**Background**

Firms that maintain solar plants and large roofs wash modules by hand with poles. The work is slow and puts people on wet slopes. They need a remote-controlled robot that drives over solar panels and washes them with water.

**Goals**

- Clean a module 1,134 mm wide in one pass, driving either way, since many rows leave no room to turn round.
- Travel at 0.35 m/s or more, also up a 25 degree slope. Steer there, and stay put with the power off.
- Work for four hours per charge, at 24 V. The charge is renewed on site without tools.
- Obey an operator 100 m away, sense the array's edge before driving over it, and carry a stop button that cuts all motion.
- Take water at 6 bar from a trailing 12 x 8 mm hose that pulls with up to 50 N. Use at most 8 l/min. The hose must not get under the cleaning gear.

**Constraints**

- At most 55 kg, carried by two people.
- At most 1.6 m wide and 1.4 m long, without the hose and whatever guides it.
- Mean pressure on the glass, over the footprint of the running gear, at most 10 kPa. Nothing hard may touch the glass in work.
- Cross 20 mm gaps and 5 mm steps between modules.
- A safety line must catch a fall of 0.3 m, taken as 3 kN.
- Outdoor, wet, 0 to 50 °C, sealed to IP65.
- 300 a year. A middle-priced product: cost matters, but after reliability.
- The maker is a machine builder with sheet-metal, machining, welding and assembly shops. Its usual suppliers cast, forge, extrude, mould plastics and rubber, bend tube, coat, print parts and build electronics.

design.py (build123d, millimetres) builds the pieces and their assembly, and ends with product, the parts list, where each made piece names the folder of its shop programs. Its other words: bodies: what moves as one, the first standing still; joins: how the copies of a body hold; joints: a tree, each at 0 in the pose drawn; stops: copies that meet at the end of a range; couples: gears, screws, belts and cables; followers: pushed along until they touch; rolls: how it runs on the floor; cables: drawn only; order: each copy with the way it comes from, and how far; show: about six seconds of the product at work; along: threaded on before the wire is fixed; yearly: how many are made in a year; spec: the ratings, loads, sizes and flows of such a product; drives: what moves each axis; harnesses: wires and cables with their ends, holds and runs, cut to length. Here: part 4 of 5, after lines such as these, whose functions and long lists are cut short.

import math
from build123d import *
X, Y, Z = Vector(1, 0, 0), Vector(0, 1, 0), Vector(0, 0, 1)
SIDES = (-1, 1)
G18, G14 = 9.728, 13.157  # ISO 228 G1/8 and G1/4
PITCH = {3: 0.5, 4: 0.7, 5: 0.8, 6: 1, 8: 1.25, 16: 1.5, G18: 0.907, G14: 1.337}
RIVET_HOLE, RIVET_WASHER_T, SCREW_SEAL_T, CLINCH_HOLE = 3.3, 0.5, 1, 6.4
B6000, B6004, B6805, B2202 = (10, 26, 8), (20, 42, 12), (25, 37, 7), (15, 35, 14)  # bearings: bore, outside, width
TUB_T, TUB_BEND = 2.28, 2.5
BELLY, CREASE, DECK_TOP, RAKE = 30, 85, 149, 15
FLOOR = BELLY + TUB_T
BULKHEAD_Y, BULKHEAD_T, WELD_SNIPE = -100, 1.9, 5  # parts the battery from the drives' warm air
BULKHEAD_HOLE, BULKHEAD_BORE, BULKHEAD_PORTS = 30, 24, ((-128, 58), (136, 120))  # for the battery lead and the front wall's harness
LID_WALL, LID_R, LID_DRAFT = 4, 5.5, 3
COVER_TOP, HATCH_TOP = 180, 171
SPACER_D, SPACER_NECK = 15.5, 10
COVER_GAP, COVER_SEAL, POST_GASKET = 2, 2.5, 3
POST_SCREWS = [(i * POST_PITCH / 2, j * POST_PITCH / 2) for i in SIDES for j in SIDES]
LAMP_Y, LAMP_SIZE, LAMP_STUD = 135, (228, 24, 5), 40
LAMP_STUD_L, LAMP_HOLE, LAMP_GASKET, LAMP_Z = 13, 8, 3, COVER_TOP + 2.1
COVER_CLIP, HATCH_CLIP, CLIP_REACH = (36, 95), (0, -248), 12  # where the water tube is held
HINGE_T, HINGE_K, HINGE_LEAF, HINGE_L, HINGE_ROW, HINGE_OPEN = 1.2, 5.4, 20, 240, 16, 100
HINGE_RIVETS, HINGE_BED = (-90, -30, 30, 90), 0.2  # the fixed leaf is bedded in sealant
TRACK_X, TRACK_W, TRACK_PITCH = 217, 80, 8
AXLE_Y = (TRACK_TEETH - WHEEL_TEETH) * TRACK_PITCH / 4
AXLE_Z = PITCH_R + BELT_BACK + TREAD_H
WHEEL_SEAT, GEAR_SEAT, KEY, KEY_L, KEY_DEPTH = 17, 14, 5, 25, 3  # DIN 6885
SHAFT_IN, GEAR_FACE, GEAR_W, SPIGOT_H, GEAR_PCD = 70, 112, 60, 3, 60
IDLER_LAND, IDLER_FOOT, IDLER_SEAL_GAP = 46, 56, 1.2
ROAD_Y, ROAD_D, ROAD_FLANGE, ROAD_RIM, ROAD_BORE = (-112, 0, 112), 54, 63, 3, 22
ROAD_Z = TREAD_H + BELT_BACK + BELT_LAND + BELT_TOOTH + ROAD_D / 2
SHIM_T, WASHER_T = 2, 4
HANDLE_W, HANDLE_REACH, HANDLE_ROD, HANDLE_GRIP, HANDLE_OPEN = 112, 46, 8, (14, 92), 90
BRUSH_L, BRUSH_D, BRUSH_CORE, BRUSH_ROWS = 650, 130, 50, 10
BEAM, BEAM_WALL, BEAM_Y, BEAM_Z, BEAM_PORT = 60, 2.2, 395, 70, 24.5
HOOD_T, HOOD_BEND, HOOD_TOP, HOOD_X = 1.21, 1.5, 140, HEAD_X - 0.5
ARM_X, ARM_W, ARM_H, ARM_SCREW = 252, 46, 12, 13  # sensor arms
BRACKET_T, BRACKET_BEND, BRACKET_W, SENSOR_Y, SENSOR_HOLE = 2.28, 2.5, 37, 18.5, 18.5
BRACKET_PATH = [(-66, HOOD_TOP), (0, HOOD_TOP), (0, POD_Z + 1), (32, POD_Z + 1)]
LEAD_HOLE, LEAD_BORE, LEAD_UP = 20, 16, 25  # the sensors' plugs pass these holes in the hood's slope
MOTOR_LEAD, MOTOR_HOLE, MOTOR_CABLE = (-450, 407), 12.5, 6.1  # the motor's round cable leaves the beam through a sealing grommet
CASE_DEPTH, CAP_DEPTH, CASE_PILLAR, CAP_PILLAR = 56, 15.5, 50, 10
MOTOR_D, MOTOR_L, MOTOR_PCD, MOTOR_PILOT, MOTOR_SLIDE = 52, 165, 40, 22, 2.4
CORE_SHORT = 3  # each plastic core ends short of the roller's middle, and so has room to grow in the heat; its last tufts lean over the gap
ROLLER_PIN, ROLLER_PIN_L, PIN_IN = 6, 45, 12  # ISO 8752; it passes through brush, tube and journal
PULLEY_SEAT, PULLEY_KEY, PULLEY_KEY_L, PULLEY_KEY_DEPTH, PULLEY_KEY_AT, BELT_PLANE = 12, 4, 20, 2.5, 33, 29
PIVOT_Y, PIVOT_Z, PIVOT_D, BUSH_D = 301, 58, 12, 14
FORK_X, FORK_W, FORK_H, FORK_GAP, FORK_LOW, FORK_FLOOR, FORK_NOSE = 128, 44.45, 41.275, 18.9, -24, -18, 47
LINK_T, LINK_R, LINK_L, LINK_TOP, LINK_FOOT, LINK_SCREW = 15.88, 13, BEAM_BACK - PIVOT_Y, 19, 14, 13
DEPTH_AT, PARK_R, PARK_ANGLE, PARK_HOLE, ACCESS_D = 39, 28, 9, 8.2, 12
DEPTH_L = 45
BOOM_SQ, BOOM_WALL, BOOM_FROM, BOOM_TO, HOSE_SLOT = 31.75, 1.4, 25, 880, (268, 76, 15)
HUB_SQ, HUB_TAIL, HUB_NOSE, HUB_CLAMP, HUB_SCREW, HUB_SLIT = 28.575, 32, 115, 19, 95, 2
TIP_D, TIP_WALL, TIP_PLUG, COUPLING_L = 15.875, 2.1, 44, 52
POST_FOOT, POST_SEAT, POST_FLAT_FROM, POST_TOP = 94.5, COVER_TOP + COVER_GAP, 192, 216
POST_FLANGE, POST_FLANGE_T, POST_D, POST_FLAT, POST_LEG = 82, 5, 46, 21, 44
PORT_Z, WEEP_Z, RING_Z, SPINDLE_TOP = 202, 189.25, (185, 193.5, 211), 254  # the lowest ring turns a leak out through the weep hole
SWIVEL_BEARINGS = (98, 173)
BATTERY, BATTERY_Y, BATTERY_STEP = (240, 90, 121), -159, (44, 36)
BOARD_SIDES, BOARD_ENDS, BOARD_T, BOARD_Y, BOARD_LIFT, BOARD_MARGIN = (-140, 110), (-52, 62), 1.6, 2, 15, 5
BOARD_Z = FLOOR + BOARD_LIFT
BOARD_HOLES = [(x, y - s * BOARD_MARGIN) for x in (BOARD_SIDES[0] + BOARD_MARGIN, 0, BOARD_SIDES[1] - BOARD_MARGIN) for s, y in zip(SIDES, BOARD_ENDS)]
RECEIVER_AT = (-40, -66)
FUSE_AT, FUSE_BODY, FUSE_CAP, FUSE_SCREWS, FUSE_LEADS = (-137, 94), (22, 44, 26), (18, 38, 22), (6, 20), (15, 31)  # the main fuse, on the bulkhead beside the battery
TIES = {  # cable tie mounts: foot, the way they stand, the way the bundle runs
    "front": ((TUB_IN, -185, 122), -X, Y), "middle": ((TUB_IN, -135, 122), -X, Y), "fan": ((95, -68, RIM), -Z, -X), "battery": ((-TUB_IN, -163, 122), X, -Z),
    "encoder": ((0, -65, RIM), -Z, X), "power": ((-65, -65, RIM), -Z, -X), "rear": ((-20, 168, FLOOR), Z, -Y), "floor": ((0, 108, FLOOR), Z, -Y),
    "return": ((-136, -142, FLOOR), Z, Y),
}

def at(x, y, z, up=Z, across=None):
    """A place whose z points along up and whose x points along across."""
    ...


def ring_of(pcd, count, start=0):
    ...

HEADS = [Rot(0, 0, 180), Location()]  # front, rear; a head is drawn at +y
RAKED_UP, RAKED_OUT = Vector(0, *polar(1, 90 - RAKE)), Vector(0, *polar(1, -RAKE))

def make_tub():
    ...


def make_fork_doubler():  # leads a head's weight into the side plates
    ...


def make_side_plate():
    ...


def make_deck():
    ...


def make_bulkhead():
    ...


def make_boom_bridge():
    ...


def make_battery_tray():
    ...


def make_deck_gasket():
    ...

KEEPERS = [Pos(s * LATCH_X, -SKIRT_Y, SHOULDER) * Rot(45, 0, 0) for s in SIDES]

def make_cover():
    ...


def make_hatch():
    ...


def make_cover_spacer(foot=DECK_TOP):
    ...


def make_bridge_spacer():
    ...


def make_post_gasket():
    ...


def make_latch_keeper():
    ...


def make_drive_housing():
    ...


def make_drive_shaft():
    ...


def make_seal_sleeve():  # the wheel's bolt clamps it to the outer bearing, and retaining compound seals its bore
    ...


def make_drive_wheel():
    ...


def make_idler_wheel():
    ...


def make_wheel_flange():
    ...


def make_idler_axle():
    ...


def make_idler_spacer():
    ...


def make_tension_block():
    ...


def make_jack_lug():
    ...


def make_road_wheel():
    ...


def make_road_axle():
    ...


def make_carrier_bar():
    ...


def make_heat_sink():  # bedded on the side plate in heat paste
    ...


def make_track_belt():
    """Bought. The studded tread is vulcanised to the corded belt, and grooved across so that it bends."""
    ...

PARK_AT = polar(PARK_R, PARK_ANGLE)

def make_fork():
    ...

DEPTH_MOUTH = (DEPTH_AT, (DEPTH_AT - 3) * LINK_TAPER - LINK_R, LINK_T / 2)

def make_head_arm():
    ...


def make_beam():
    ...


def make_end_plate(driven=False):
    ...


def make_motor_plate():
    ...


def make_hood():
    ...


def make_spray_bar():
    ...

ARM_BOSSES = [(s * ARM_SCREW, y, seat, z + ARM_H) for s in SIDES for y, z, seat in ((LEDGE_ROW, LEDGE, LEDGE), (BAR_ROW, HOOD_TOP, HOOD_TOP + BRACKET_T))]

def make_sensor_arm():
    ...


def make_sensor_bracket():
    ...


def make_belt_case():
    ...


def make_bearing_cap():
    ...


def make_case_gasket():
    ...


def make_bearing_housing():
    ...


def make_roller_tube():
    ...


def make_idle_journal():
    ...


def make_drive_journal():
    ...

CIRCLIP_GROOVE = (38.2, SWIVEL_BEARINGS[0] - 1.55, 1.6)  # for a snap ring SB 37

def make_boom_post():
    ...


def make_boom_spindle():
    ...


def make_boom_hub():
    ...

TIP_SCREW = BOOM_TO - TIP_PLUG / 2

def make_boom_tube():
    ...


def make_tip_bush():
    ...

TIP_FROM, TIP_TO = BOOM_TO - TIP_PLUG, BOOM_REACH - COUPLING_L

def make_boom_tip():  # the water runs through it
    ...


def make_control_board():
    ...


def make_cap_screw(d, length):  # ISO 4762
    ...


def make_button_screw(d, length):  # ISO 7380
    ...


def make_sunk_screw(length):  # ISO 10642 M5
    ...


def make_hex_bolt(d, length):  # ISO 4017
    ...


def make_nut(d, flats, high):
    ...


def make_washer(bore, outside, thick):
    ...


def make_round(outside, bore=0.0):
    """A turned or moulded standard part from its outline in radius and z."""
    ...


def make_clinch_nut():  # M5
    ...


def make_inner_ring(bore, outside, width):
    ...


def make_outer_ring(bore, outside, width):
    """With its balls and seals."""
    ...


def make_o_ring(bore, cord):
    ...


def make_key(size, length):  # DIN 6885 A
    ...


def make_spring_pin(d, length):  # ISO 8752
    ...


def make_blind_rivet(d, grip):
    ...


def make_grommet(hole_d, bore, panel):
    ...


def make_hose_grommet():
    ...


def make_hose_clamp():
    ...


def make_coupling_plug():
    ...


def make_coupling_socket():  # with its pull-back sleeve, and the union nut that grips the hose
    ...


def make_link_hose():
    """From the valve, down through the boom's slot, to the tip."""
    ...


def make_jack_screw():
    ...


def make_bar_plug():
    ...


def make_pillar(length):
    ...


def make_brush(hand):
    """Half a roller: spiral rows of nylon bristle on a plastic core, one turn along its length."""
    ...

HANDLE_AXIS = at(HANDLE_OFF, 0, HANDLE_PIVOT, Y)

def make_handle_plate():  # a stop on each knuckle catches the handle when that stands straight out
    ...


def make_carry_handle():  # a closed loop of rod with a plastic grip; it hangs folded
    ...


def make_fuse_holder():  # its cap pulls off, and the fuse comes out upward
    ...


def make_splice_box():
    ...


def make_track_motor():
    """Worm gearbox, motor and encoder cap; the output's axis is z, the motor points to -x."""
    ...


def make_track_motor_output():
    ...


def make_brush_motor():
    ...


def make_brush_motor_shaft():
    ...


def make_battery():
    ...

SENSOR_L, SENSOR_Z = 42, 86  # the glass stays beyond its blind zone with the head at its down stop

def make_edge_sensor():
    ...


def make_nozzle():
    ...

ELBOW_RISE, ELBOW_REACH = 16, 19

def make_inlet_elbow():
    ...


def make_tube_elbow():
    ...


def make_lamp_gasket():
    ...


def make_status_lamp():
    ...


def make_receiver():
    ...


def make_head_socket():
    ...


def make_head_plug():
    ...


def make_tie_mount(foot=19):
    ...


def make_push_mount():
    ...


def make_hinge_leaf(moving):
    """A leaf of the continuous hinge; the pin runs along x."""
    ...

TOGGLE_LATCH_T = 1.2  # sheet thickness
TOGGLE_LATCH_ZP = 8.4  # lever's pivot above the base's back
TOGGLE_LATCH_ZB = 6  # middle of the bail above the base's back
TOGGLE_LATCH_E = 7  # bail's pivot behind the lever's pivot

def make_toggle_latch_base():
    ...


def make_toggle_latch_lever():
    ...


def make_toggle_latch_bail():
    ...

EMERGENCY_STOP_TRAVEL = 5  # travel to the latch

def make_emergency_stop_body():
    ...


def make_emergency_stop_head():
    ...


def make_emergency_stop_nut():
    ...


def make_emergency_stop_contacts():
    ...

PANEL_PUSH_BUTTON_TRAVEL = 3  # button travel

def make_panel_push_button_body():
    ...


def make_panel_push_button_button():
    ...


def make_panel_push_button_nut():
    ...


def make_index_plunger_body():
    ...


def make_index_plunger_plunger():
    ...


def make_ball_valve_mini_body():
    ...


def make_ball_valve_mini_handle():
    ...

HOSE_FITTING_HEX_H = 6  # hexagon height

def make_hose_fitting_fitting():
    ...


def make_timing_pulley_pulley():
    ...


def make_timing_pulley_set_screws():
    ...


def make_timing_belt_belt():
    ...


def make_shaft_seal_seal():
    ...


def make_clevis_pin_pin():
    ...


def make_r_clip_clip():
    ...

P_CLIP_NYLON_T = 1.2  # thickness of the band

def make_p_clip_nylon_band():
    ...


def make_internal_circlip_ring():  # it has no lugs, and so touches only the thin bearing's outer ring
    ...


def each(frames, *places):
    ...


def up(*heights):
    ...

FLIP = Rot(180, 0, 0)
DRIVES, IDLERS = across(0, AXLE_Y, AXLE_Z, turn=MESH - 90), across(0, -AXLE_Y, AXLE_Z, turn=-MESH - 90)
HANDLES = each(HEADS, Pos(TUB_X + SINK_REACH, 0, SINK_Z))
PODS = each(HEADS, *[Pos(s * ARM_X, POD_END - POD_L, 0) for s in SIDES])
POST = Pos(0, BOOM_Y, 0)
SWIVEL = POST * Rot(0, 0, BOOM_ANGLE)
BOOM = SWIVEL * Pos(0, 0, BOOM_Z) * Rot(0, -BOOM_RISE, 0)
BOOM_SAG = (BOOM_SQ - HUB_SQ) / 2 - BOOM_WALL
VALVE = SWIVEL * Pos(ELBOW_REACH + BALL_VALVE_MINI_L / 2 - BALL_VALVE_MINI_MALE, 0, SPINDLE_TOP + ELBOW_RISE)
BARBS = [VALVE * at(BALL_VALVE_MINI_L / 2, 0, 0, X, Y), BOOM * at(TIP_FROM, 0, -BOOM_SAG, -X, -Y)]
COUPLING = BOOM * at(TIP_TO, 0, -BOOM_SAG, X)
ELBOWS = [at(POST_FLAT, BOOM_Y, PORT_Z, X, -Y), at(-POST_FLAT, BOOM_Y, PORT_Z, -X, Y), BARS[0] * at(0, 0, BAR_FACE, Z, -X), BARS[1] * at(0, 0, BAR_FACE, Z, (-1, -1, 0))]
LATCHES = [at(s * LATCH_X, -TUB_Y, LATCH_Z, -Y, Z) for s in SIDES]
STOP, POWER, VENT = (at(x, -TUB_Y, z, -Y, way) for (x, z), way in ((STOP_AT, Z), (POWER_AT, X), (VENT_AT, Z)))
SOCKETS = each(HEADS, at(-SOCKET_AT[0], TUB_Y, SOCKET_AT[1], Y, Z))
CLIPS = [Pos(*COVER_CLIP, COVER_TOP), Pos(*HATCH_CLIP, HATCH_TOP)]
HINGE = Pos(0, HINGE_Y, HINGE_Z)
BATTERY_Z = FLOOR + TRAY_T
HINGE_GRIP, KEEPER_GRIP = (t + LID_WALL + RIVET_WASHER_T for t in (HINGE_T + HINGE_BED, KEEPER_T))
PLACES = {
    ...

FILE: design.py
    "Edge sensor": each(PODS, Pos(0, SENSOR_Y, SENSOR_Z)),
    "Sensor nut": each(PODS, *[Pos(0, SENSOR_Y, BRACKET_PATH[-1][1] + z) for z in (BRACKET_T, -4)]),
    "Sensor arm": each(HEADS, *[Pos(s * ARM_X, 0, 0) for s in SIDES]),
    "Sensor arm screw": each(HEADS, *[Pos(s * ARM_X + x, y, roof) for s in SIDES for x, y, _, roof in ARM_BOSSES]),
    "Boom post": [POST],
    "Post screw": each([POST], *[Pos(*p, POST_SEAT + POST_FLANGE_T) for p in POST_SCREWS]),
    "Boom spindle": [SWIVEL],
    "Swivel bearing inner": each([POST], *up(*SWIVEL_BEARINGS)),
    "Swivel bearing outer": each([POST], *up(*SWIVEL_BEARINGS)),
    "Swivel circlip": each([POST], *up(CIRCLIP_GROOVE[1] + 0.02)),
    "Swivel O-ring": each([POST], *up(*RING_Z)),
    "Boom hub": [BOOM],
    "Clamp screw": [BOOM * at(-HUB_CLAMP, -HUB_SQ / 2, 0, -Y)],
    "Boom tube": [BOOM * Pos(0, 0, -BOOM_SAG)],
    "Hose grommet": [BOOM * Pos(HOSE_SLOT[0], 0, BOOM_SQ / 2 - BOOM_SAG)],
    "Boom screw": [BOOM * Pos(HUB_SCREW, 0, BOOM_SQ / 2 - BOOM_SAG), BOOM * Pos(TIP_SCREW, 0, TIP_D / 2 + 10 - BOOM_SAG)],
    "Tip bush": [BOOM * Pos(TIP_SCREW, 0, -BOOM_SAG)],
    "Boom tip": [BOOM * at(TIP_FROM, 0, -BOOM_SAG, X)],
    "Coupling plug": [COUPLING],
    "Coupling socket": [COUPLING],
    "Link hose": [BOOM],
    "Inlet elbow": [SWIVEL * Pos(0, 0, SPINDLE_TOP)],
    "Water valve": [VALVE],
    "Valve handle": [VALVE],
    "Hose barb": BARBS,
    "Hose clamp": each(BARBS, *up(HOSE_FITTING_HEX_H + 7)),
    "Tube elbow": ELBOWS,
    "Tube clip": CLIPS,
    "Clip screw": each(CLIPS, Pos(CLIP_REACH, 0, 2 * P_CLIP_NYLON_T)),
    "Clip seal": each(CLIPS, Pos(CLIP_REACH, 0, -LID_WALL) * FLIP),
    "Lock nut": each(CLIPS, Pos(CLIP_REACH, 0, -LID_WALL - SCREW_SEAL_T) * FLIP) + [Pos(s * LAMP_STUD, LAMP_Y, COVER_TOP - LID_WALL) * FLIP for s in SIDES],
    "Status lamp": [Pos(0, LAMP_Y, LAMP_Z)],
    "Lamp gasket": [Pos(0, LAMP_Y, LAMP_Z - LAMP_GASKET)],
    "Battery": [Pos(0, BATTERY_Y, BATTERY_Z)],
    "Board pillar": [Pos(x, BOARD_Y + y, FLOOR) for x, y in BOARD_HOLES],
    "Control board": [Pos(0, BOARD_Y, BOARD_Z)],
    "Board screw": [Pos(x, BOARD_Y + y, BOARD_Z + BOARD_T) for x, y in BOARD_HOLES],
    "Radio receiver": [Pos(*RECEIVER_AT, DECK_TOP)],
    "Tie mount": [at(*foot, way, along) for foot, way, along in TIES.values()],
    "Emergency stop body": [STOP],
    "Emergency stop head": [STOP],
    "Emergency stop nut": [STOP],
    "Emergency stop contacts": [STOP],
    "Power switch": [POWER],
    "Power button": [POWER],
    "Power switch nut": [POWER],
    "Breather vent": [VENT],
    "Vent nut": [VENT * Pos(0, 0, -TUB_T - 4)],
    "Head socket": SOCKETS,
    "Socket nut": each(SOCKETS, *up(-TUB_T - 4)),
    "Head plug": SOCKETS,
}
PLACES["Rivet washer"] = each(PLACES["Hinge rivet"], *up(-HINGE_GRIP)) + each(PLACES["Keeper rivet"], *up(-KEEPER_GRIP))
for screw in ("Cartridge screw", "Gearbox screw", "Lug screw", "Axle screw", "Sink screw", "Fork screw", "Cover screw", "Post screw"):  # those that pierce the sealed body
    PLACES[f"{screw} seal"], PLACES[screw] = PLACES[screw], each(PLACES[screw], *up(SCREW_SEAL_T))


def placed(name, piece):
    return [place * piece for place in PLACES[name]]


def copies(name, share=0, of=1):
    """The names of a piece's copies, or of one of several equal shares of them."""
    count = len(PLACES[name]) // of
    return [f"{name}-{share * count + k + 1}" for k in range(count)]


if __name__ == "__main__":
    assembly = Compound(children=[
        *placed("Tub", make_tub()),  # Tub
        *placed("Side plate", make_side_plate()),  # Side plate
        *placed("Fork doubler", make_fork_doubler()),  # Fork doubler
        *placed("Deck", make_deck()),  # Deck
        *placed("Battery tray", make_battery_tray()),  # Battery tray
        *placed("Bulkhead", make_bulkhead()),  # Bulkhead
        *placed("Bulkhead grommet", make_grommet(BULKHEAD_HOLE, BULKHEAD_BORE, BULKHEAD_T)),  # Bulkhead grommet
        *placed("Fuse holder", make_fuse_holder()),  # Fuse holder
        *placed("Holder screw", make_button_screw(4, 8)),  # Holder screw
        *placed("Deck nut", make_clinch_nut()),  # Deck nut
        *placed("Boom bridge", make_boom_bridge()),  # Boom bridge
        *placed("Bridge nut", make_clinch_nut()),  # Bridge nut
        *placed("Bridge screw", make_button_screw(5, 16)),  # Bridge screw
        *placed("Board stud", make_round([(1.5, 0), (1.5, 8)])),  # Board stud
        *placed("Deck gasket", make_deck_gasket()),  # Deck gasket
        *placed("Cover", make_cover()),  # Cover
        *placed("Hatch", make_hatch()),  # Hatch
        *placed("Cover spacer", make_cover_spacer()),  # Cover spacer
        *placed("Bridge spacer", make_bridge_spacer()),  # Bridge spacer
        *placed("Sealing washer", make_washer(SPACER_NECK, 18, COVER_SEAL)),  # Sealing washer
        *placed("Post gasket", make_post_gasket()),  # Post gasket
        *placed("Cover washer", make_washer(5.3, 20, 1.2)),  # Cover washer
        *placed("Cover screw", make_button_screw(5, 45)),  # Cover screw
        *placed("Hinge fixed leaf", make_hinge_leaf(False)),  # Hinge fixed leaf
        *placed("Hinge moving leaf", make_hinge_leaf(True)),  # Hinge moving leaf
        *placed("Hinge rivet", make_blind_rivet(3.2, HINGE_GRIP)),  # Hinge rivet
        *placed("Latch keeper", make_latch_keeper()),  # Latch keeper
        *placed("Keeper rivet", make_blind_rivet(3.2, KEEPER_GRIP)),  # Keeper rivet
        *placed("Latch base", make_toggle_latch_base()),  # Latch base
        *placed("Latch lever", make_toggle_latch_lever()),  # Latch lever
        *placed("Latch bail", make_toggle_latch_bail()),  # Latch bail
        *placed("Latch rivet", make_blind_rivet(4, TOGGLE_LATCH_T + TUB_T)),  # Latch rivet
        *placed("Battery buffer", make_round([(8.4, -12.7), (10, 0)])),  # Battery buffer
        *placed("Drive housing", make_drive_housing()),  # Drive housing
        *placed("Housing O-ring", make_o_ring(43.3, 1.5)),  # Housing O-ring
        *placed("Shaft seal", make_shaft_seal_seal()),  # Shaft seal
        *placed("Seal sleeve", make_seal_sleeve()),  # Seal sleeve
        *placed("Cartridge screw", make_button_screw(5, 16)),  # Cartridge screw
        *placed("Drive shaft", make_drive_shaft()),  # Drive shaft
        *placed("Drive bearing inner", make_inner_ring(*B6004)),  # Drive bearing inner
        *placed("Drive bearing outer", make_outer_ring(*B6004)),  # Drive bearing outer
        *placed("Shaft key", make_key(KEY, KEY_L)),  # Shaft key
        *placed("Track motor", make_track_motor()),  # Track motor
        *placed("Track motor output", make_track_motor_output()),  # Track motor output
        *placed("Gearbox screw", make_cap_screw(5, 60)),  # Gearbox screw
        *placed("Drive wheel", make_drive_wheel()),  # Drive wheel
        *placed("Idler wheel", make_idler_wheel()),  # Idler wheel
        *placed("Wheel flange", make_wheel_flange()),  # Wheel flange
        *placed("Flange screw", make_button_screw(4, 10)),  # Flange screw
        *placed("Wheel washer", make_washer(8.4, 23, WASHER_T)),  # Wheel washer
        *placed("Wheel bolt", make_hex_bolt(8, 20)),  # Wheel bolt
        *placed("Idler axle", make_idler_axle()),  # Idler axle
        *placed("Idler bearing inner", make_inner_ring(*B6004)),  # Idler bearing inner
        *placed("Idler bearing outer", make_outer_ring(*B6004)),  # Idler bearing outer
        *placed("Idler spacer", make_idler_spacer()),  # Idler spacer
        *placed("Idler seal", make_washer(IDLER_LAND, IDLER_FOOT - 2, 1.5)),  # Idler seal
        *placed("Tension bolt", make_hex_bolt(8, 30)),  # Tension bolt
        *placed("Tension block", make_tension_block()),  # Tension block
        *placed("Jack lug", make_jack_lug()),  # Jack lug
        *placed("Lug screw", make_button_screw(5, 16)),  # Lug screw
        *placed("Jack screw", make_jack_screw()),  # Jack screw
        *placed("Road axle", make_road_axle()),  # Road axle
        *placed("Axle screw", make_hex_bolt(6, 16)),  # Axle screw
        *placed("Road wheel", make_road_wheel()),  # Road wheel
        *placed("Road bearing inner", make_inner_ring(*B6000)),  # Road bearing inner
        *placed("Road bearing outer", make_outer_ring(*B6000)),  # Road bearing outer
        *placed("Road shim", make_washer(10.1, 16, SHIM_T)),  # Road shim
        *placed("Carrier bar", make_carrier_bar()),  # Carrier bar
        *placed("Carrier screw", make_sunk_screw(12)),  # Carrier screw
        *placed("Track belt", make_track_belt()),  # Track belt
        *placed("Heat sink", make_heat_sink()),  # Heat sink
        *placed("Sink screw", make_button_screw(5, 16)),  # Sink screw
        *placed("Handle plate", make_handle_plate()),  # Handle plate

        *placed("Carry handle", make_carry_handle()),  # Carry handle
        *placed("Handle screw", make_button_screw(5, 10)),  # Handle screw
        *placed("Fork", make_fork()),  # Fork
        *placed("Fork screw", make_button_screw(5, 16)),  # Fork screw
        *placed("Head pin", make_clevis_pin_pin()),  # Head pin
        *placed("Pin washer", make_washer(13, 24, 2.5)),  # Pin washer
        *placed("Pin clip", make_r_clip_clip()),  # Pin clip
        *placed("Parking plunger", make_index_plunger_body()),  # Parking plunger
        *placed("Parking pin", make_index_plunger_plunger()),  # Parking pin
        *placed("Plunger nut", make_nut(16, 24, 8)),  # Plunger nut
        *placed("Head arm", make_head_arm()),  # Head arm
        *placed("Arm bush", make_round([(BUSH_D / 2 - 0.3, -6), (BUSH_D / 2, -5.2), (BUSH_D / 2, 0), (10, 0), (10, 1)], PIVOT_D + 0.06)),  # Arm bush
        *placed("Depth screw", make_hex_bolt(6, DEPTH_L)),  # Depth screw
        *placed("Depth nut", make_nut(6, 10, 5.2)),  # Depth nut
        *placed("Arm screw", make_cap_screw(6, 12)),  # Arm screw
        *placed("Access plug", make_grommet(ACCESS_D, 0, BEAM_WALL)),  # Access plug
        *placed("Beam", make_beam()),  # Beam
        *placed("Motor plate", make_motor_plate()),  # Motor plate
        *placed("End plate", make_end_plate()),  # End plate
        *placed("Plate screw", make_sunk_screw(16)),  # Plate screw
        *placed("Brush motor", make_brush_motor()),  # Brush motor
        *placed("Brush motor shaft", make_brush_motor_shaft()),  # Brush motor shaft
        *placed("Motor washer", make_washer(5.3, 10, 1)),  # Motor washer
        *placed("Motor screw", make_hex_bolt(5, 12)),  # Motor screw
        *placed("Pulley", make_timing_pulley_pulley()),  # Pulley
        *placed("Pulley set screws", make_timing_pulley_set_screws()),  # Pulley set screws
        *placed("Brush belt", make_timing_belt_belt()),  # Brush belt
        *placed("Roller tube", make_roller_tube()),  # Roller tube
        *placed("Right-hand brush", make_brush(1)),  # Right-hand brush
        *placed("Left-hand brush", make_brush(-1)),  # Left-hand brush
        *placed("Drive journal", make_drive_journal()),  # Drive journal
        *placed("Idle journal", make_idle_journal()),  # Idle journal
        *placed("Roller pin", make_spring_pin(ROLLER_PIN, ROLLER_PIN_L)),  # Roller pin
        *placed("Journal key", make_key(PULLEY_KEY, PULLEY_KEY_L)),  # Journal key
        *placed("Roller bearing inner", make_inner_ring(*B2202)),  # Roller bearing inner
        *placed("Roller bearing outer", make_outer_ring(*B2202)),  # Roller bearing outer
        *placed("Bearing housing", make_bearing_housing()),  # Bearing housing
        *placed("Housing screw", make_button_screw(4, 8)),  # Housing screw
        *placed("Case gasket", make_case_gasket()),  # Case gasket
        *placed("Case pillar", make_pillar(CASE_PILLAR)),  # Case pillar
        *placed("Cap pillar", make_pillar(CAP_PILLAR)),  # Cap pillar
        *placed("Belt case", make_belt_case()),  # Belt case
        *placed("Bearing cap", make_bearing_cap()),  # Bearing cap
        *placed("Case screw", make_button_screw(4, 14)),  # Case screw
        *placed("Spray bar", make_spray_bar()),  # Spray bar
        *placed("Bar plug", make_bar_plug()),  # Bar plug
        *placed("Bar screw", make_button_screw(4, 12)),  # Bar screw
        *placed("Nozzle", make_nozzle()),  # Nozzle
        *placed("Hood", make_hood()),  # Hood
        *placed("Hood screw", make_button_screw(4, 6)),  # Hood screw
        *placed("Lead grommet", make_grommet(LEAD_HOLE, LEAD_BORE, HOOD_T)),  # Lead grommet
        *placed("Motor grommet", make_grommet(MOTOR_HOLE, MOTOR_CABLE, BEAM_WALL)),  # Motor grommet
        *placed("Splice box", make_splice_box()),  # Splice box
        *placed("Push mount", make_push_mount()),  # Push mount
        *placed("Cable clip", make_p_clip_nylon_band()),  # Cable clip
        *placed("Cable clip screw", make_button_screw(4, 8)),  # Cable clip screw
        *placed("Sensor bracket", make_sensor_bracket()),  # Sensor bracket
        *placed("Edge sensor", make_edge_sensor()),  # Edge sensor
        *placed("Sensor nut", make_nut(18, 24, 4)),  # Sensor nut
        *placed("Sensor arm", make_sensor_arm()),  # Sensor arm
        *placed("Sensor arm screw", make_button_screw(4, 20)),  # Sensor arm screw
        *placed("Boom post", make_boom_post()),  # Boom post
        *placed("Post screw", make_cap_screw(5, 45)),  # Post screw
        *placed("Boom spindle", make_boom_spindle()),  # Boom spindle
        *placed("Swivel bearing inner", make_inner_ring(*B6805)),  # Swivel bearing inner
        *placed("Swivel bearing outer", make_outer_ring(*B6805)),  # Swivel bearing outer
        *placed("Swivel circlip", make_internal_circlip_ring()),  # Swivel circlip
        *placed("Swivel O-ring", make_o_ring(21.35, 2)),  # Swivel O-ring
        *placed("Boom hub", make_boom_hub()),  # Boom hub
        *placed("Clamp screw", make_cap_screw(6, 25)),  # Clamp screw
        *placed("Boom tube", make_boom_tube()),  # Boom tube
        *placed("Hose grommet", make_hose_grommet()),  # Hose grommet
        *placed("Boom screw", make_cap_screw(6, 10)),  # Boom screw
        *placed("Tip bush", make_tip_bush()),  # Tip bush
        *placed("Boom tip", make_boom_tip()),  # Boom tip
        *placed("Coupling plug", make_coupling_plug()),  # Coupling plug
        *placed("Coupling socket", make_coupling_socket()),  # Coupling socket
        *placed("Link hose", make_link_hose()),  # Link hose
        *placed("Inlet elbow", make_inlet_elbow()),  # Inlet elbow
        *placed("Water valve", make_ball_valve_mini_body()),  # Water valve
        *placed("Valve handle", make_ball_valve_mini_handle()),  # Valve handle
        *placed("Hose barb", make_hose_fitting_fitting()),  # Hose barb
        *placed("Hose clamp", make_hose_clamp()),  # Hose clamp
        *placed("Tube elbow", make_tube_elbow()),  # Tube elbow
        *placed("Tube clip", make_p_clip_nylon_band()),  # Tube clip
        *placed("Clip screw", make_button_screw(4, 14)),  # Clip screw
        *placed("Clip seal", make_washer(4.5, 7, SCREW_SEAL_T)),  # Clip seal
        *placed("Lock nut", make_nut(4, 7, 5)),  # Lock nut
        *placed("Status lamp", make_status_lamp()),  # Status lamp
        *placed("Lamp gasket", make_lamp_gasket()),  # Lamp gasket
        *placed("Battery", make_battery()),  # Battery
        *placed("Board pillar", make_nut(3, 5.5, BOARD_LIFT)),  # Board pillar
        *placed("Control board", make_control_board()),  # Control board
        *placed("Board screw", make_cap_screw(3, 6)),  # Board screw
        *placed("Radio receiver", make_receiver()),  # Radio receiver
        *placed("Tie mount", make_tie_mount()),  # Tie mount
        *placed("Emergency stop body", make_emergency_stop_body()),  # Emergency stop body
        *placed("Emergency stop head", make_emergency_stop_head()),  # Emergency stop head
        *placed("Emergency stop nut", make_emergency_stop_nut()),  # Emergency stop nut
        *placed("Emergency stop contacts", make_emergency_stop_contacts()),  # Emergency stop contacts
        *placed("Power switch", make_panel_push_button_body()),  # Power switch
        *placed("Power button", make_panel_push_button_button()),  # Power button
        *placed("Power switch nut", make_panel_push_button_nut()),  # Power switch nut
        *placed("Breather vent", make_round([(6, -10), (6, 0), (8.5, 0), (8.5, 5), (7, 6.5)])),  # Breather vent
        *placed("Vent nut", make_nut(12, 17, 4)),  # Vent nut
        *placed("Head socket", make_head_socket()),  # Head socket
        *placed("Socket nut", make_nut(20, 24, 4)),  # Socket nut
        *placed("Head plug", make_head_plug()),  # Head plug
        *placed("Rivet washer", make_washer(3.2, 7, RIVET_WASHER_T)),  # Rivet washer
        *placed("Cartridge screw seal", make_washer(5.7, 9, SCREW_SEAL_T)),  # Cartridge screw seal
        *placed("Gearbox screw seal", make_washer(5.7, 9, SCREW_SEAL_T)),  # Gearbox screw seal
        *placed("Lug screw seal", make_washer(5.7, 9, SCREW_SEAL_T)),  # Lug screw seal
        *placed("Axle screw seal", make_washer(6.7, 11, SCREW_SEAL_T)),  # Axle screw seal
        *placed("Sink screw seal", make_washer(5.7, 9, SCREW_SEAL_T)),  # Sink screw seal
        *placed("Fork screw seal", make_washer(5.7, 9, SCREW_SEAL_T)),  # Fork screw seal
        *placed("Cover screw seal", make_washer(5.7, 9, SCREW_SEAL_T)),  # Cover screw seal
        *placed("Post screw seal", make_washer(5.7, 9, SCREW_SEAL_T)),  # Post screw seal
    ])


# ---------------------------------------------------------------- Product

SHEET, BAR, PROFILE, STAINLESS = "aluminium 5052-H32", "aluminium 6061-T6", "aluminium 6063-T6", "stainless steel 303"
BLACK_ANODISED = "#1c1d1f anodised"
RED_PAINT, RED, DARK, BLACK, PALE = "#d8343f paint", "#e03a45 plastic", "#34363a paint", "#1c1d1f paint", "anodised aluminium"
MADE = {
    (SHEET, RED_PAINT): ["Tub", "Fork doubler", "Side plate", "Deck", "Battery tray", "Bulkhead"],
    (SHEET, DARK): ["Hood", "Motor plate", "End plate", "Sensor bracket"],
    (SHEET, PALE): ["Wheel flange", "Carrier bar", "Boom bridge"],
    (BAR, PALE): ["Drive housing", "Idler axle", "Idler spacer", "Tension block", "Jack lug", "Fork", "Head arm", "Bearing housing", "Roller tube", "Cover spacer", "Bridge spacer"],
    (BAR, BLACK_ANODISED): ["Boom post", "Boom hub", "Boom tube", "Tip bush", "Boom tip"],
    (PROFILE, PALE): ["Drive wheel", "Idler wheel"],
    (PROFILE, BLACK_ANODISED): ["Beam", "Spray bar", "Heat sink"],
    (STAINLESS, "stainless steel"): ["Drive shaft", "Road axle", "Drive journal", "Idle journal", "Boom spindle"],
    ("stainless steel 304", BLACK): ["Latch keeper"],
    ("ASA", RED): ["Cover", "Hatch", "Belt case", "Bearing cap"],
    ("ASA", "#2c2d30 plastic"): ["Sensor arm"],
    ("acetal (POM)", "black plastic"): ["Road wheel"],
    ("stainless steel 420", "stainless steel"): ["Seal sleeve"],
    ("foam", "black foam"): ["Deck gasket", "Post gasket", "Lamp gasket", "Case gasket"],  # closed-cell EPDM
    ("FR4", "green"): ["Control board"],
}


def thread(d, pitch, start, end, male=False):
    start, end = ([0, 0, p] if isinstance(p, (int, float)) else list(p) for p in (start, end))
    return {"male": male, "d": d, "pitch": pitch, "from": start, "to": end}


def bought(name, material, finish, grams, *threads, **more):
    return {"bought": name, "material": material, "finish": finish, "grams": grams, **({"threads": list(threads)} if threads else {}), **more}


A2, RACE, SPRINGY = ("stainless steel 304", "stainless steel"), ("stainless steel 420", "stainless steel"), ("stainless spring steel 301", "stainless steel")
NYLON, RUBBER, NICKEL = ("PA6", "black plastic"), ("rubber EPDM", "black rubber"), ("brass", "nickel")
# Screws without a lock nut are set with thread lock, and pipe threads with sealant; the standard names don't say so
# The rings that seal switches, sockets and the vent in their panels come with them, and aren't drawn
STANDARD = {
    "ISO7380 M4x6": ["Hood screw"], "ISO7380 M4x8": ["Housing screw", "Cable clip screw", "Holder screw"], "ISO7380 M4x10": ["Flange screw"], "ISO7380 M4x12": ["Bar screw"],
    "ISO7380 M4x14": ["Case screw", "Clip screw"], "ISO7380 M4x20": ["Sensor arm screw"], "ISO7380 M5x16": ["Lug screw", "Fork screw", "Bridge screw", "Cartridge screw", "Sink screw"],
    "ISO7380 M5x10": ["Handle screw"], "ISO7380 M5x45": ["Cover screw"], "ISO4762 M3x6": ["Board screw"], "ISO4762 M5x45": ["Post screw"], "ISO4762 M5x60": ["Gearbox screw"],
    "ISO4762 M6x10": ["Boom screw"], "ISO4762 M6x12": ["Arm screw"], "ISO4762 M6x25": ["Clamp screw"], "ISO4026 M6x45": ["Jack screw"],
    "ISO4017 M5x12": ["Motor screw"], "ISO4017 M6x16": ["Axle screw"], "ISO4017 M6x45": ["Depth screw"],
    "ISO10642 M5x12": ["Carrier screw"], "ISO10642 M5x16": ["Plate screw"], "ISO4017 M8x20": ["Wheel bolt"], "ISO4017 M8x30": ["Tension bolt"],
    "ISO4032 M6": ["Depth nut"], "ISO4035 M16x1.5": ["Plunger nut"], "ISO10511 M4": ["Lock nut"], "ISO7089 M12": ["Pin washer"],
    "ISO7089 M3": ["Rivet washer"], "ISO7089 M5": ["Motor washer"], "CLINCH M5": ["Deck nut", "Bridge nut"], "STUD M3x8": ["Board stud"],
    "BEARING 6004": ["Drive bearing inner", "Drive bearing outer"],
    "BEARING 6000": ["Road bearing inner", "Road bearing outer"], "BEARING 6805": ["Swivel bearing inner", "Swivel bearing outer"],
}
TRACK_MOTOR = "worm gear motor 24 V 150 W, 7.8 A, 50:1, 55 rpm, 11 N m, self-locking, hollow shaft 14 mm, with Hall encoder and EMI suppression"
BRUSH_MOTOR = "planetary gear motor 52 mm, 24 V 100 W, 5.3 A, 10:1, 300 rpm, 2.8 N m, keyed shaft 12 mm, IP65, with EMI suppression"
IDLER_BEARING = "deep groove ball bearing 6004-2RS C3, 20 x 42 x 12, stainless"
ROLLER_BEARING = "self-aligning ball bearing 2202-2RS, 15 x 35 x 14, stainless"
LATCH = "toggle latch 75 x 25, wire bail, black stainless steel, 750 N"
CHEST_HANDLE = "folding chest handle 124 x 56, stops at 90 degrees, black stainless steel with plastic grip, 500 N"
STOP_HINGE = "continuous stop hinge 40 x 1.2, 240 long, stops at 100 degrees, stainless, coated red"
PLUNGER = "index plunger M16x1.5, pin 8, travel 8, with rest position"
PULLEY = "timing pulley HTD 5M, 24 teeth, 15 mm belt, bore 12, keyway"
BALL_VALVE = "mini ball valve G1/4, male to female, T handle, 15 bar"
QUICK_COUPLING = "quick coupling NW5: plug G1/4, shut-off socket with union nut for hose 12 x 8, blackened brass, 35 bar"
HOSE_FINISH = "#e9e6dc plastic"
STOP_BUTTON = "emergency stop button 22 mm, 40 mm head, twist release, 1 NC"
POWER_BUTTON = "panel push button 22 mm, latching, flush, 5 A"

PIECES = {name: {"folder": name.lower().replace(" ", "_"), "material": material, "finish": finish} for (material, finish), names in MADE.items() for name in names}
PIECES |= {name: {"bought": size, "material": RACE[0] if "BEARING" in size else A2[0], "finish": A2[1]} for size, names in STANDARD.items() for name in names}
PIECES |= {
    "Housing O-ring": {"bought": "ORING 43x1.5"},
    "Swivel O-ring": {"bought": "ORING 21x2", "material": "rubber EPDM"},
    "Battery buffer": {"bought": "FOOT 20x12.7"},
    "Sealing washer": bought("flat sealing washer 10 x 18 x 2.5, solid EPDM, 70 Shore A", *RUBBER, 0.5),
    "Idler seal": bought("flat sealing washer 46 x 54 x 1.5, EPDM", *RUBBER, 1.1),
    "Clip seal": bought("bonded seal M4, 4.5 x 7 x 1, stainless and nitrile", *A2, 0.15),
    "Axle screw seal": bought("bonded seal M6, 6.7 x 11 x 1, stainless and nitrile", *A2, 0.4),
    **{f"{name} screw seal": bought("bonded seal M5, 5.7 x 9 x 1, stainless and nitrile", *A2, 0.25) for name in ("Cartridge", "Gearbox", "Lug", "Sink", "Fork", "Cover", "Post")},
    "Cover washer": bought("large or penny washer M5, 20 x 1.2, stainless, coated red", A2[0], RED_PAINT, 2.8),
    "Hinge fixed leaf": bought(STOP_HINGE, A2[0], RED_PAINT, 66),
    "Hinge moving leaf": bought(STOP_HINGE, A2[0], RED_PAINT, 52),
    "Hinge rivet": bought("sealed blind rivet 3.2 x 11, closed end, aluminium", "aluminium", RED_PAINT, 0.4, set=True),
    "Keeper rivet": bought("sealed blind rivet 3.2 x 11, closed end, aluminium, black", "aluminium", BLACK, 0.4, set=True),
    "Latch rivet": bought("sealed blind rivet 4 x 9.5, closed end, aluminium, black", "aluminium", BLACK, 0.7, set=True),
    "Latch base": bought(LATCH, A2[0], BLACK, 8.9),
    "Latch lever": bought(LATCH, A2[0], BLACK, 12.1),
    "Latch bail": bought(LATCH, A2[0], BLACK, 5.7),
    "Shaft seal": bought("rotary shaft seal 25 x 35 x 7, type AS, two lips, nbr, stainless spring", "rubber NBR", "black rubber", 7),
    "Shaft key": bought("parallel key DIN6885 A 5 x 5 x 25, stainless", *A2, 4.7),
    "Journal key": bought("parallel key DIN6885 A 4 x 4 x 20, stainless", *A2, 2.4),
    "Track motor": bought(TRACK_MOTOR, "aluminium and steel", "grey paint", 2400, *[thread(5, 0.8, (*p, s * GEAR_W / 2), (*p, s * (GEAR_W / 2 - 12))) for s in SIDES for p in ring_of(GEAR_PCD, 4, 45)]),
    "Track motor output": bought(TRACK_MOTOR, "steel C45", "steel", 155),
    "Wheel washer": bought("heavy washer DIN 6340 M8, 23 x 4, stainless", *A2, 11.4),
    "Idler bearing inner": bought(IDLER_BEARING, *RACE, 20),
    "Idler bearing outer": bought(IDLER_BEARING, *RACE, 49),
    "Road shim": bought("shim ring 10 x 16 x 2, stainless, DIN 988", *A2, 1.9),
    "Track belt": bought("timing belt HTD 8M, 8 mm pitch, 80 wide, endless, 1376 long, 172 teeth, with vulcanised studded tread", "rubber CR", "black rubber", 1250, flexible=True),
    "Handle plate": bought(CHEST_HANDLE, A2[0], BLACK, 133),
    "Carry handle": bought(CHEST_HANDLE, A2[0], BLACK, 130),
    "Head pin": bought("clevis pin ISO2341 B 12 x 55, 3.2 mm cross hole, stainless", *A2, 58),
    "Pin clip": bought("R-clip 2.5 mm, for 9 to 13 mm pin, DIN11024, stainless A2", *SPRINGY, 4.1, flexible=True),
    "Parking plunger": bought(PLUNGER, *A2, 35, thread(16, 1.5, -1, -26, True)),
    "Parking pin": bought(PLUNGER, A2[0], "black plastic", 35),
    "Arm bush": bought("flanged plain bush 12 x 14 x 7, flange 20, plastic", "acetal (POM)", "dark grey plastic", 0.7),
    "Access plug": bought("blind rubber grommet for a 12 mm hole, 2 mm panel", *RUBBER, 0.9, flexible=True),
    "Lead grommet": bought("rubber grommet for a 20 mm hole, 20 x 16, 1.2 mm panel", *RUBBER, 0.8, flexible=True),
    "Motor grommet": bought("sealing grommet M12 for a 12.5 mm hole, cable 4 to 7 mm, 1 to 4 mm panel, IP67", *RUBBER, 0.8, flexible=True),
    "Bulkhead grommet": bought("rubber grommet for a 30 mm hole, 30 x 24, 2 mm panel", *RUBBER, 2, flexible=True),
    "Splice box": bought("potting box 30 x 20 x 15, filled with polyurethane cable resin", "ABS", "black plastic", 12),
    "Fuse holder": bought("MAXI blade fuse holder with cap, two M4 inserts and AWG10 leads, with a 40 A 32 V fuse", *NYLON, 40, *[thread(4, 0.7, (0, 0, z), (0, -8, z)) for z in FUSE_SCREWS]),
    "Hose grommet": bought("oblong rubber grommet for a 76 x 15 slot, 1.5 mm panel", *RUBBER, 1.2, flexible=True),
    "Brush motor": bought(BRUSH_MOTOR, "steel", "black paint", 1400, *[thread(5, 0.8, (*p, 0), (*p, -10)) for p in ring_of(MOTOR_PCD, 4, 45)]),
    "Brush motor shaft": bought(BRUSH_MOTOR, *A2, 56),
    "Pulley": bought(PULLEY, "aluminium 6061", "anodised aluminium", 58.9, thread(5, 0.8, (7.8, 0, 4), (13.5, 0, 4)), thread(5, 0.8, (0, 6, 4), (0, 13.5, 4))),
    "Pulley set screws": bought(PULLEY, *A2, 1.25, thread(5, 0.8, (7.8, 0, 4), (12.8, 0, 4), True), thread(5, 0.8, (0, 6, 4), (0, 11, 4), True)),
    "Brush belt": bought("timing belt HTD 5M, 5 mm pitch, 15 wide, endless, 340 long, 68 teeth", "rubber CR", "black rubber", 17.3, flexible=True),
    "Right-hand brush": bought(f"spiral roller brush 130 x 650, right-hand, nylon bristles on a plastic core {BRUSH_L - CORE_SHORT} long, bore 35.2", "nylon bristles", "#4a4d52 plastic", 850),
    "Left-hand brush": bought(f"spiral roller brush 130 x 650, left-hand, nylon bristles on a plastic core {BRUSH_L - CORE_SHORT} long, bore 35.2", "nylon bristles", "#4a4d52 plastic", 850),
    "Roller pin": bought("slotted spring pin ISO 8752 6 x 45, heavy duty, stainless", *SPRINGY, 6),
    "Roller bearing inner": bought(ROLLER_BEARING, *RACE, 20),
    "Roller bearing outer": bought(ROLLER_BEARING, *RACE, 40),
    "Case pillar": bought("male-female hexagon standoff M4 x 50 + 5, 7 across flats, stainless", *A2, 16, thread(4, 0.7, 0, -5, True), thread(4, 0.7, CASE_PILLAR, CASE_PILLAR - 8)),
    "Cap pillar": bought("male-female hexagon standoff M4 x 10 + 5, 7 across flats, stainless", *A2, 3, thread(4, 0.7, 0, -5, True), thread(4, 0.7, CAP_PILLAR, CAP_PILLAR - 8)),
    "Bar plug": bought("flush screw plug G1/8 x 8, hexagon socket 5, stainless, coated with thread sealant", *A2, 3.6, thread(G18, PITCH[G18], 0, -8, True)),
    "Nozzle": bought("flat fan spray nozzle G1/8, 110 degrees, 0.4 l/min at 3 bar, with bayonet cap", "acetal (POM)", RED, 5, thread(G18, PITCH[G18], 0, -5, True)),
    "Push mount": bought("push-in cable tie mount 11 x 11, for a 4.8 mm hole, nylon", *NYLON, 0.4, flexible=True),
    "Edge sensor": bought("ultrasonic distance sensor M18x1, 30 to 300 mm, 10 to 30 V, NPN output, IP67, with lead and M5 plug", "PBT", "black plastic", 30, thread(18, 1, 2, SENSOR_L - 3, True)),
    "Sensor nut": bought("panel nut M18x1, 24 across flats, nylon", *NYLON, 1.2, thread(18, 1, 0, 4)),
    "Swivel circlip": bought("bore circlip without lugs, snap ring SB 37 x 1.5, groove 38.2 x 1.6", *SPRINGY, 2.9),
    "Inlet elbow": bought("street elbow G1/4, male to female, nickel-plated brass, 16 bar", *NICKEL, 55, thread(G14, PITCH[G14], 0, -8, True), thread(G14, PITCH[G14], (ELBOW_REACH, 0, ELBOW_RISE), (ELBOW_REACH - 11.5, 0, ELBOW_RISE))),
    "Water valve": bought(BALL_VALVE, *NICKEL, 62, thread(G14, PITCH[G14], (-21, 0, 0), (-12, 0, 0), True), thread(G14, PITCH[G14], (21, 0, 0), (12, 0, 0))),
    "Valve handle": bought(BALL_VALVE, "PA6", "blue plastic", 7),
    "Hose barb": bought("hose barb fitting G1/4, hose 8 mm, straight, brass", *NICKEL, 22.6, thread(G14, PITCH[G14], -1.337, -8, True)),
    "Hose clamp": bought("single-ear hose clamp 10.8 to 13.3, 7 wide, stainless", *A2, 1.8),
    "Coupling plug": bought(QUICK_COUPLING, "brass", BLACK, 19, thread(G14, PITCH[G14], 0, -8, True)),
    "Coupling socket": bought(QUICK_COUPLING, "brass", BLACK, 60),
    "Link hose": bought("braided water hose 12 x 8, EPDM, 20 bar, cut to length", "rubber EPDM", HOSE_FINISH, 54, flexible=True),
    "Tube elbow": bought("push-fit stud elbow for water, G1/8 to 8 mm tube, acetal, 10 bar", "acetal (POM)", "white plastic", 7, thread(G18, PITCH[G18], 0, -6, True)),
    **{name: bought("nylon P-clip 8 mm, 10 wide, M4, black", *NYLON, 0.75, flexible=True) for name in ("Tube clip", "Cable clip")},
    "Status lamp": bought("LED signal light bar 228 x 24, red and green, 24 V 2 W, IP67, with lead and two M4 studs", "PC", "#d6efc4 plastic", 45, *[thread(4, 0.7, (s * LAMP_STUD, 0, 0), (s * LAMP_STUD, 0, -LAMP_STUD_L), True) for s in SIDES]),
    "Battery": bought("lithium-ion battery pack 24 V 30 Ah, 7S6P, with BMS protection, thermistor, handle and XT90 socket", "ABS", "black plastic", 4200),
    "Board pillar": bought("hexagon standoff M3 x 15, female-female, 5.5 across flats, stainless", *A2, 2.3, thread(3, 0.5, 0, BOARD_LIFT)),
    "Radio receiver": bought("radio receiver 2.4 GHz, 5 V, serial output, range 200 m, with aerial", "ABS", "black plastic", 16),
    "Tie mount": bought("adhesive cable tie mount 19 x 19, nylon", *NYLON, 0.8),
    "Emergency stop body": bought(STOP_BUTTON, *NYLON, 14, thread(22, 1.5, -13, -0.5, True)),
    "Emergency stop head": bought(STOP_BUTTON, "PA6", "#e8262c plastic", 14),
    "Emergency stop nut": bought(STOP_BUTTON, "PA6", "grey plastic", 4, thread(22, 1.5, -TUB_T - 6, -TUB_T)),
    "Emergency stop contacts": bought(STOP_BUTTON, "PA6", "grey plastic", 17),
    "Power switch": bought(POWER_BUTTON, *A2, 28.8, thread(22, 1, 0, -16, True)),
    "Power button": bought(POWER_BUTTON, *A2, 4.8),
    "Power switch nut": bought(POWER_BUTTON, *A2, 5, thread(22, 1, -TUB_T, -TUB_T - 3)),
    "Breather vent": bought("pressure equalising membrane vent M12x1.5, IP68", *NYLON, 3, thread(12, 1.5, 0, -10, True)),
    "Vent nut": bought("panel nut M12x1.5, 17 across flats, nylon", *NYLON, 0.7, thread(12, 1.5, 0, 4)),
    "Head socket": bought("circular connector M17, 8 pins, panel socket, M20 thread, 14 A, IP67", *NYLON, 18, thread(20, 1, 0, -12, True), thread(17, 1, 4, 14, True)),
    "Socket nut": bought("panel nut M20x1, 24 across flats, nylon", *NYLON, 1, thread(20, 1, 0, 4)),
    "Head plug": bought("circular connector M17, 8 pins, cable plug with gland for 6 to 9 mm, 14 A, IP67", *NYLON, 24, thread(17, 1, 4, 14)),
}

PIECES["Fork"]["threads"] = [thread(16, PITCH[16], (-FORK_W / 2, *PARK_AT), (-FORK_GAP / 2, *PARK_AT))]
PIECES["Head arm"]["threads"] = [thread(6, PITCH[6], DEPTH_MOUTH, (DEPTH_AT, 3, LINK_T / 2))]

TRACKS, ENDS = ("right", "left"), ("front", "rear")  # as the robot sees them


def share(k, *names, of=2):
    return [copy for name in names for copy in copies(name, k, of)]


def hinge(name, on, place, axis, **more):
    return {"name": name, "type": "hinge", "on": on, "moves": name, "at": list(place), "axis": list(axis), **more}


def slide(name, place, travel, **more):
    return {**hinge(name, "frame", place.position, -Plane(place).z_dir, range=[0, travel], **more), "type": "slide"}


def put(names, way=None, travel=30, **more):
    return {"put": [names] if isinstance(names, str) else names, **({} if way is None else {"from": list(way), "travel": travel}), **more}


def lower(names, way, travel, y=0.0):
    """Pieces that come down through a bay of the deck, go under it by y, and then to their place."""
    return put(names, path=[list(move) for move in (way * travel, Y * y, Z * 140) if move.length])


def sealed(step):
    """The steps for screws that have a bonded seal under the head."""
    return step | {"put": [copy.replace("screw", "screw seal") for copy in step["put"]]}, step


def group(name, *steps):
    return {"group": name, "steps": list(steps)}


def rings(kind, number):
    return [f"{kind} bearing inner-{number}", f"{kind} bearing outer-{number}"]


BODIES, JOINTS, COUPLES, STOPS, FOLLOWERS = {"frame": ["Tub-1"]}, [], [], [], []

# The tub is TIG welded; its studs and nuts are pressed in first.
JOINS = [[a, b, "weld"] for a in ("Tub-1", "Deck-1") for b in copies("Side plate")] + [["Deck-1", "Tub-1", "weld"], ["Battery tray-1", "Tub-1", "weld"]]
JOINS += [[a, b, "weld"] for a in copies("Fork doubler") for b in ["Tub-1"] + copies("Side plate")]
JOINS += [["Bulkhead-1", b, "weld"] for b in ["Tub-1"] + copies("Side plate")]
JOINS += [[nut, "Deck-1", "press"] for nut in copies("Deck nut")] + [[stud, "Tub-1", "press"] for stud in copies("Board stud")]
ORDER = [
    put("Tub-1"), put(copies("Board stud"), -Z), put("Battery tray-1", Z, 130), put("Fork doubler-1", -Y), put("Fork doubler-2", Y),
    put("Side plate-1", -X), put("Side plate-2", X), put("Bulkhead-1", Z, 130),
    group("deck", put("Deck-1"), put(copies("Deck nut"), -Z)), put("@deck", Z),
]

# Forks and parking plungers
for k, (end, s) in enumerate(zip(ENDS, SIDES)):
    out = Vector(0, s * RAKED_OUT.Y, RAKED_OUT.Z)
    ORDER += [
        group(f"{end} plunger", put(share(k, "Parking plunger", "Parking pin")), put(share(k, "Plunger nut"), X * s), put(f"Fork-{2 * k + 2}", X * s)),
        put(f"@{end} plunger", out), put(f"Fork-{2 * k + 1}", out), *sealed(lower(share(k, "Fork screw"), -out, 25, -95 * k)),
    ]

# Drive cartridges: each is screwed to its side plate before the motors go in
for k, (side, s) in enumerate(zip(TRACKS, SIDES)):
    n, out = k + 1, X * s
    ORDER += [
        group(f"{side} shaft", put(f"Drive shaft-{n}"), put(rings("Drive", 2 * n - 1), -out, 70), put(rings("Drive", 2 * n), out, 120), put(f"Seal sleeve-{n}", out, 110), put(f"Shaft key-{2 * n - 1}", Plane(DRIVES[k]).x_dir, 10)),
        group(f"{side} cartridge", put(f"Drive housing-{n}"), put(f"Housing O-ring-{n}", out), put(f"Shaft seal-{n}", -out, 60), put(f"@{side} shaft", -out, 150)),
        lower(f"@{side} cartridge", -out, 132), *sealed(put(share(k, "Cartridge screw"), out)),
    ]

# Tracks
for k, (side, s) in enumerate(zip(TRACKS, SIDES)):
    n, out, belt = k + 1, X * s, f"Track belt-{k + 1}"
    track, idler = f"{side} track", f"{side} idler"
    BODIES[track] = share(k, "Drive wheel", "Drive shaft", "Seal sleeve", "Drive bearing inner", "Shaft key", "Track motor output") + share(k, "Wheel flange", "Flange screw", "Wheel washer", "Wheel bolt", of=4)
    BODIES[idler] = share(k, "Idler wheel", "Idler bearing outer") + share(k + 2, "Wheel flange", "Flange screw", of=4)
    JOINTS += [hinge(track, "frame", (s * TRACK_X, AXLE_Y, AXLE_Z), X), hinge(idler, "frame", (s * TRACK_X, -AXLE_Y, AXLE_Z), X)]
    COUPLES += [{"follows": idler, "drive": track, "between": [f"Idler wheel-{n}", f"Drive wheel-{n}"], "belt": belt}]
    JOINS += [[ring, f"Drive shaft-{n}", "press"] for ring in share(k, "Drive bearing inner")] + [[f"Shaft seal-{n}", f"Drive housing-{n}", "press"]]
    JOINS += [[ring, f"Idler wheel-{n}", "press"] for ring in share(k, "Idler bearing outer")] + [[f"Seal sleeve-{n}", f"Drive shaft-{n}", "glue"]]
    ORDER += [
        lower(share(k, "Track motor", "Track motor output"), -out, 50),
        *sealed(put(share(k, "Gearbox screw"), out, 65)), put(f"Shaft key-{2 * n}", Plane(DRIVES[k]).x_dir, 10),
        group(f"{side} drive wheel", put(f"Drive wheel-{n}"), put(f"Wheel flange-{2 * n - 1}", -out), put(copies("Flange screw", 2 * k, 8), -out)),
        put(f"@{side} drive wheel", out, 95), put(f"Wheel washer-{n}", out), put(f"Wheel bolt-{n}", out),
        lower(f"Jack lug-{n}", -out, 10), *sealed(put(share(k, "Lug screw"), out)),
        put(f"Idler seal-{n}", out), put(f"Idler axle-{n}", out), lower(f"Tension block-{n}", -out, 10), lower(f"Tension bolt-{n}", -out, 35),
        group(idler, put(f"Idler wheel-{n}"), put(rings("Idler", 2 * n - 1), -out), put(f"Idler spacer-{n}", out, 80), put(rings("Idler", 2 * n), out), put(f"Wheel flange-{2 * n + 3}", -out), put(copies("Flange screw", 2 * k + 4, 8), -out)),
        put(f"@{idler}", out, 95), put(f"Wheel washer-{n + 2}", out), put(f"Wheel bolt-{n + 2}", out),
    ]
    for j in range(3 * k + 1, 3 * k + 4):
        road = f"road wheel {j}"
        BODIES[road] = share(j - 1, "Road wheel", "Road bearing outer", of=6)
        JOINTS += [hinge(road, "frame", (s * TRACK_X, ROAD_Y[(j - 1) % 3], ROAD_Z), X)]
        JOINS += [[ring, f"Road wheel-{j}", "press"] for ring in copies("Road bearing outer", j - 1, 6)]
        COUPLES += [{"follows": road, "drive": track, "between": [f"Road wheel-{j}", f"Drive wheel-{n}"], "belt": belt}]
        ORDER += [put(f"Road axle-{j}", out), *sealed(lower(f"Axle screw-{j}", -out, 24, -10)), group(road, put(f"Road wheel-{j}"), put(rings("Road", 2 * j - 1), -out), put(rings("Road", 2 * j), out)), put(f"@{road}", out, 100)]
    ORDER += [  # a belt goes on with its idler slackened, and the jack screw then tightens it; the idler is shown in its last place
        put(belt, out, 100), put(f"Jack screw-{n}", path=[[0, 45, 0], [-s * 10, 0, 0], [0, 0, 100]]),
        put([f"Wheel flange-{2 * n}", f"Wheel flange-{2 * n + 4}"], out), put(copies("Flange screw", 2 * k + 1, 8) + copies("Flange screw", 2 * k + 5, 8), out),
        put(share(k, "Road shim"), out), put(f"Carrier bar-{n}", out), put(share(k, "Carrier screw"), out),
        put(share(k, "Heat sink"), out, 110), *sealed(lower(share(k, "Sink screw"), -out, 25)), put(share(k, "Handle plate", "Carry handle"), out), put(share(k, "Handle screw"), out),
    ]
    BODIES[f"{side} handle"] = [f"Carry handle-{n}"]
    JOINTS += [hinge(f"{side} handle", "frame", (HANDLES[k] * HANDLE_AXIS).position, Y * -s, range=[0, HANDLE_OPEN], holds_by="hand")]

# Switches, board and battery
BODIES |= {"stop button": ["Emergency stop head-1"], "power button": ["Power button-1"]}
JOINTS += [slide("stop button", STOP, EMERGENCY_STOP_TRAVEL), slide("power button", POWER, PANEL_PUSH_BUTTON_TRAVEL)]
JOINS += [[mount, copies("Side plate")[way.X < 0] if way.X else ("Deck-1", "Tub-1")[way.Z > 0], "glue"] for mount, (_, way, _) in zip(copies("Tie mount"), TIES.values())]
JOINS += [["Radio receiver-1", "Deck-1", "glue"], ["Deck gasket-1", "Deck-1", "glue"]]  # adhesive foam tape and a self-adhesive back
ORDER += [
    put(["Emergency stop body-1", "Emergency stop head-1"], -Y), put("Emergency stop nut-1", Y, 15), put("Emergency stop contacts-1", Y, 15),
    put(["Power switch-1", "Power button-1"], -Y, 45), put("Power switch nut-1", Y, 40), put("Breather vent-1", -Y), put("Vent nut-1", path=[[0, 25, 0], [5, 0, 0], [0, 0, 80]]),
    put("Head socket-1", -Y), put("Socket nut-1", Y, 20), put("Head socket-2", Y), lower("Socket nut-2", -Y, 20),
    *[put(grommet, path=[[0, 70, 0], [-s * 10, 0, 0], [0, 0, 140]]) for grommet, s in zip(copies("Bulkhead grommet"), SIDES)],
    put(copies("Board pillar"), Z, 130), put("Control board-1", Z, 130), put(copies("Board screw"), Z, 130),
    *[lower(mount, way, 15, -10 if way.X else 0 if way.Z > 0 else -foot[1]) for mount, (foot, way, _) in zip(copies("Tie mount"), TIES.values())],
    lower("Fuse holder-1", -Y, 10), lower(copies("Holder screw"), Y, 70), put("Radio receiver-1", Z), put("Deck gasket-1", Z), put("Battery-1", Z, 130),
]

# Cover, hatch and latches
LATCH_OPEN = 130
BODIES["hatch"] = ["Hatch-1", "Hinge moving leaf-1", "Lock nut-2"] + share(1, "Hinge rivet", "Tube clip", "Clip screw", "Clip seal") + share(0, "Latch keeper", "Keeper rivet", "Battery buffer", of=1)
BODIES["hatch"] += copies("Rivet washer")[len(HINGE_RIVETS):]
for k, latch in enumerate(LATCHES, 1):
    BODIES |= {f"latch {k}": [f"Latch lever-{k}"], f"bail {k}": [f"Latch bail-{k}"]}
    JOINTS += [
        hinge(f"latch {k}", "frame", (latch * Pos(0, 0, TOGGLE_LATCH_ZP)).position, Plane(latch).y_dir, range=[0, LATCH_OPEN]),
        hinge(f"bail {k}", f"latch {k}", (latch * Pos(-TOGGLE_LATCH_E, 0, TOGGLE_LATCH_ZB)).position, -Plane(latch).y_dir, range=[0, 115]),
    ]
    FOLLOWERS += [{"joint": f"bail {k}", "between": [f"Latch bail-{k}", f"Latch keeper-{k}", "Deck-1"], "toward": -1}]  # a finger lays the bail on its keeper
JOINTS += [hinge("hatch", "frame", HINGE.position, -X, range=[0, HINGE_OPEN], after={"latch 1": LATCH_OPEN, "latch 2": LATCH_OPEN}, holds_by="hand")]
JOINS += [[buffer, "Hatch-1", "glue"] for buffer in copies("Battery buffer")] + [[nut, "Boom bridge-1", "press"] for nut in copies("Bridge nut")]
JOINS += [[rivet, "Tub-1", "stake"] for rivet in copies("Latch rivet")]
JOINS += [[rivet, washer, "stake"] for rivet, washer in zip(copies("Hinge rivet") + copies("Keeper rivet"), copies("Rivet washer"))]
BEVEL = Plane(KEEPERS[0]).z_dir
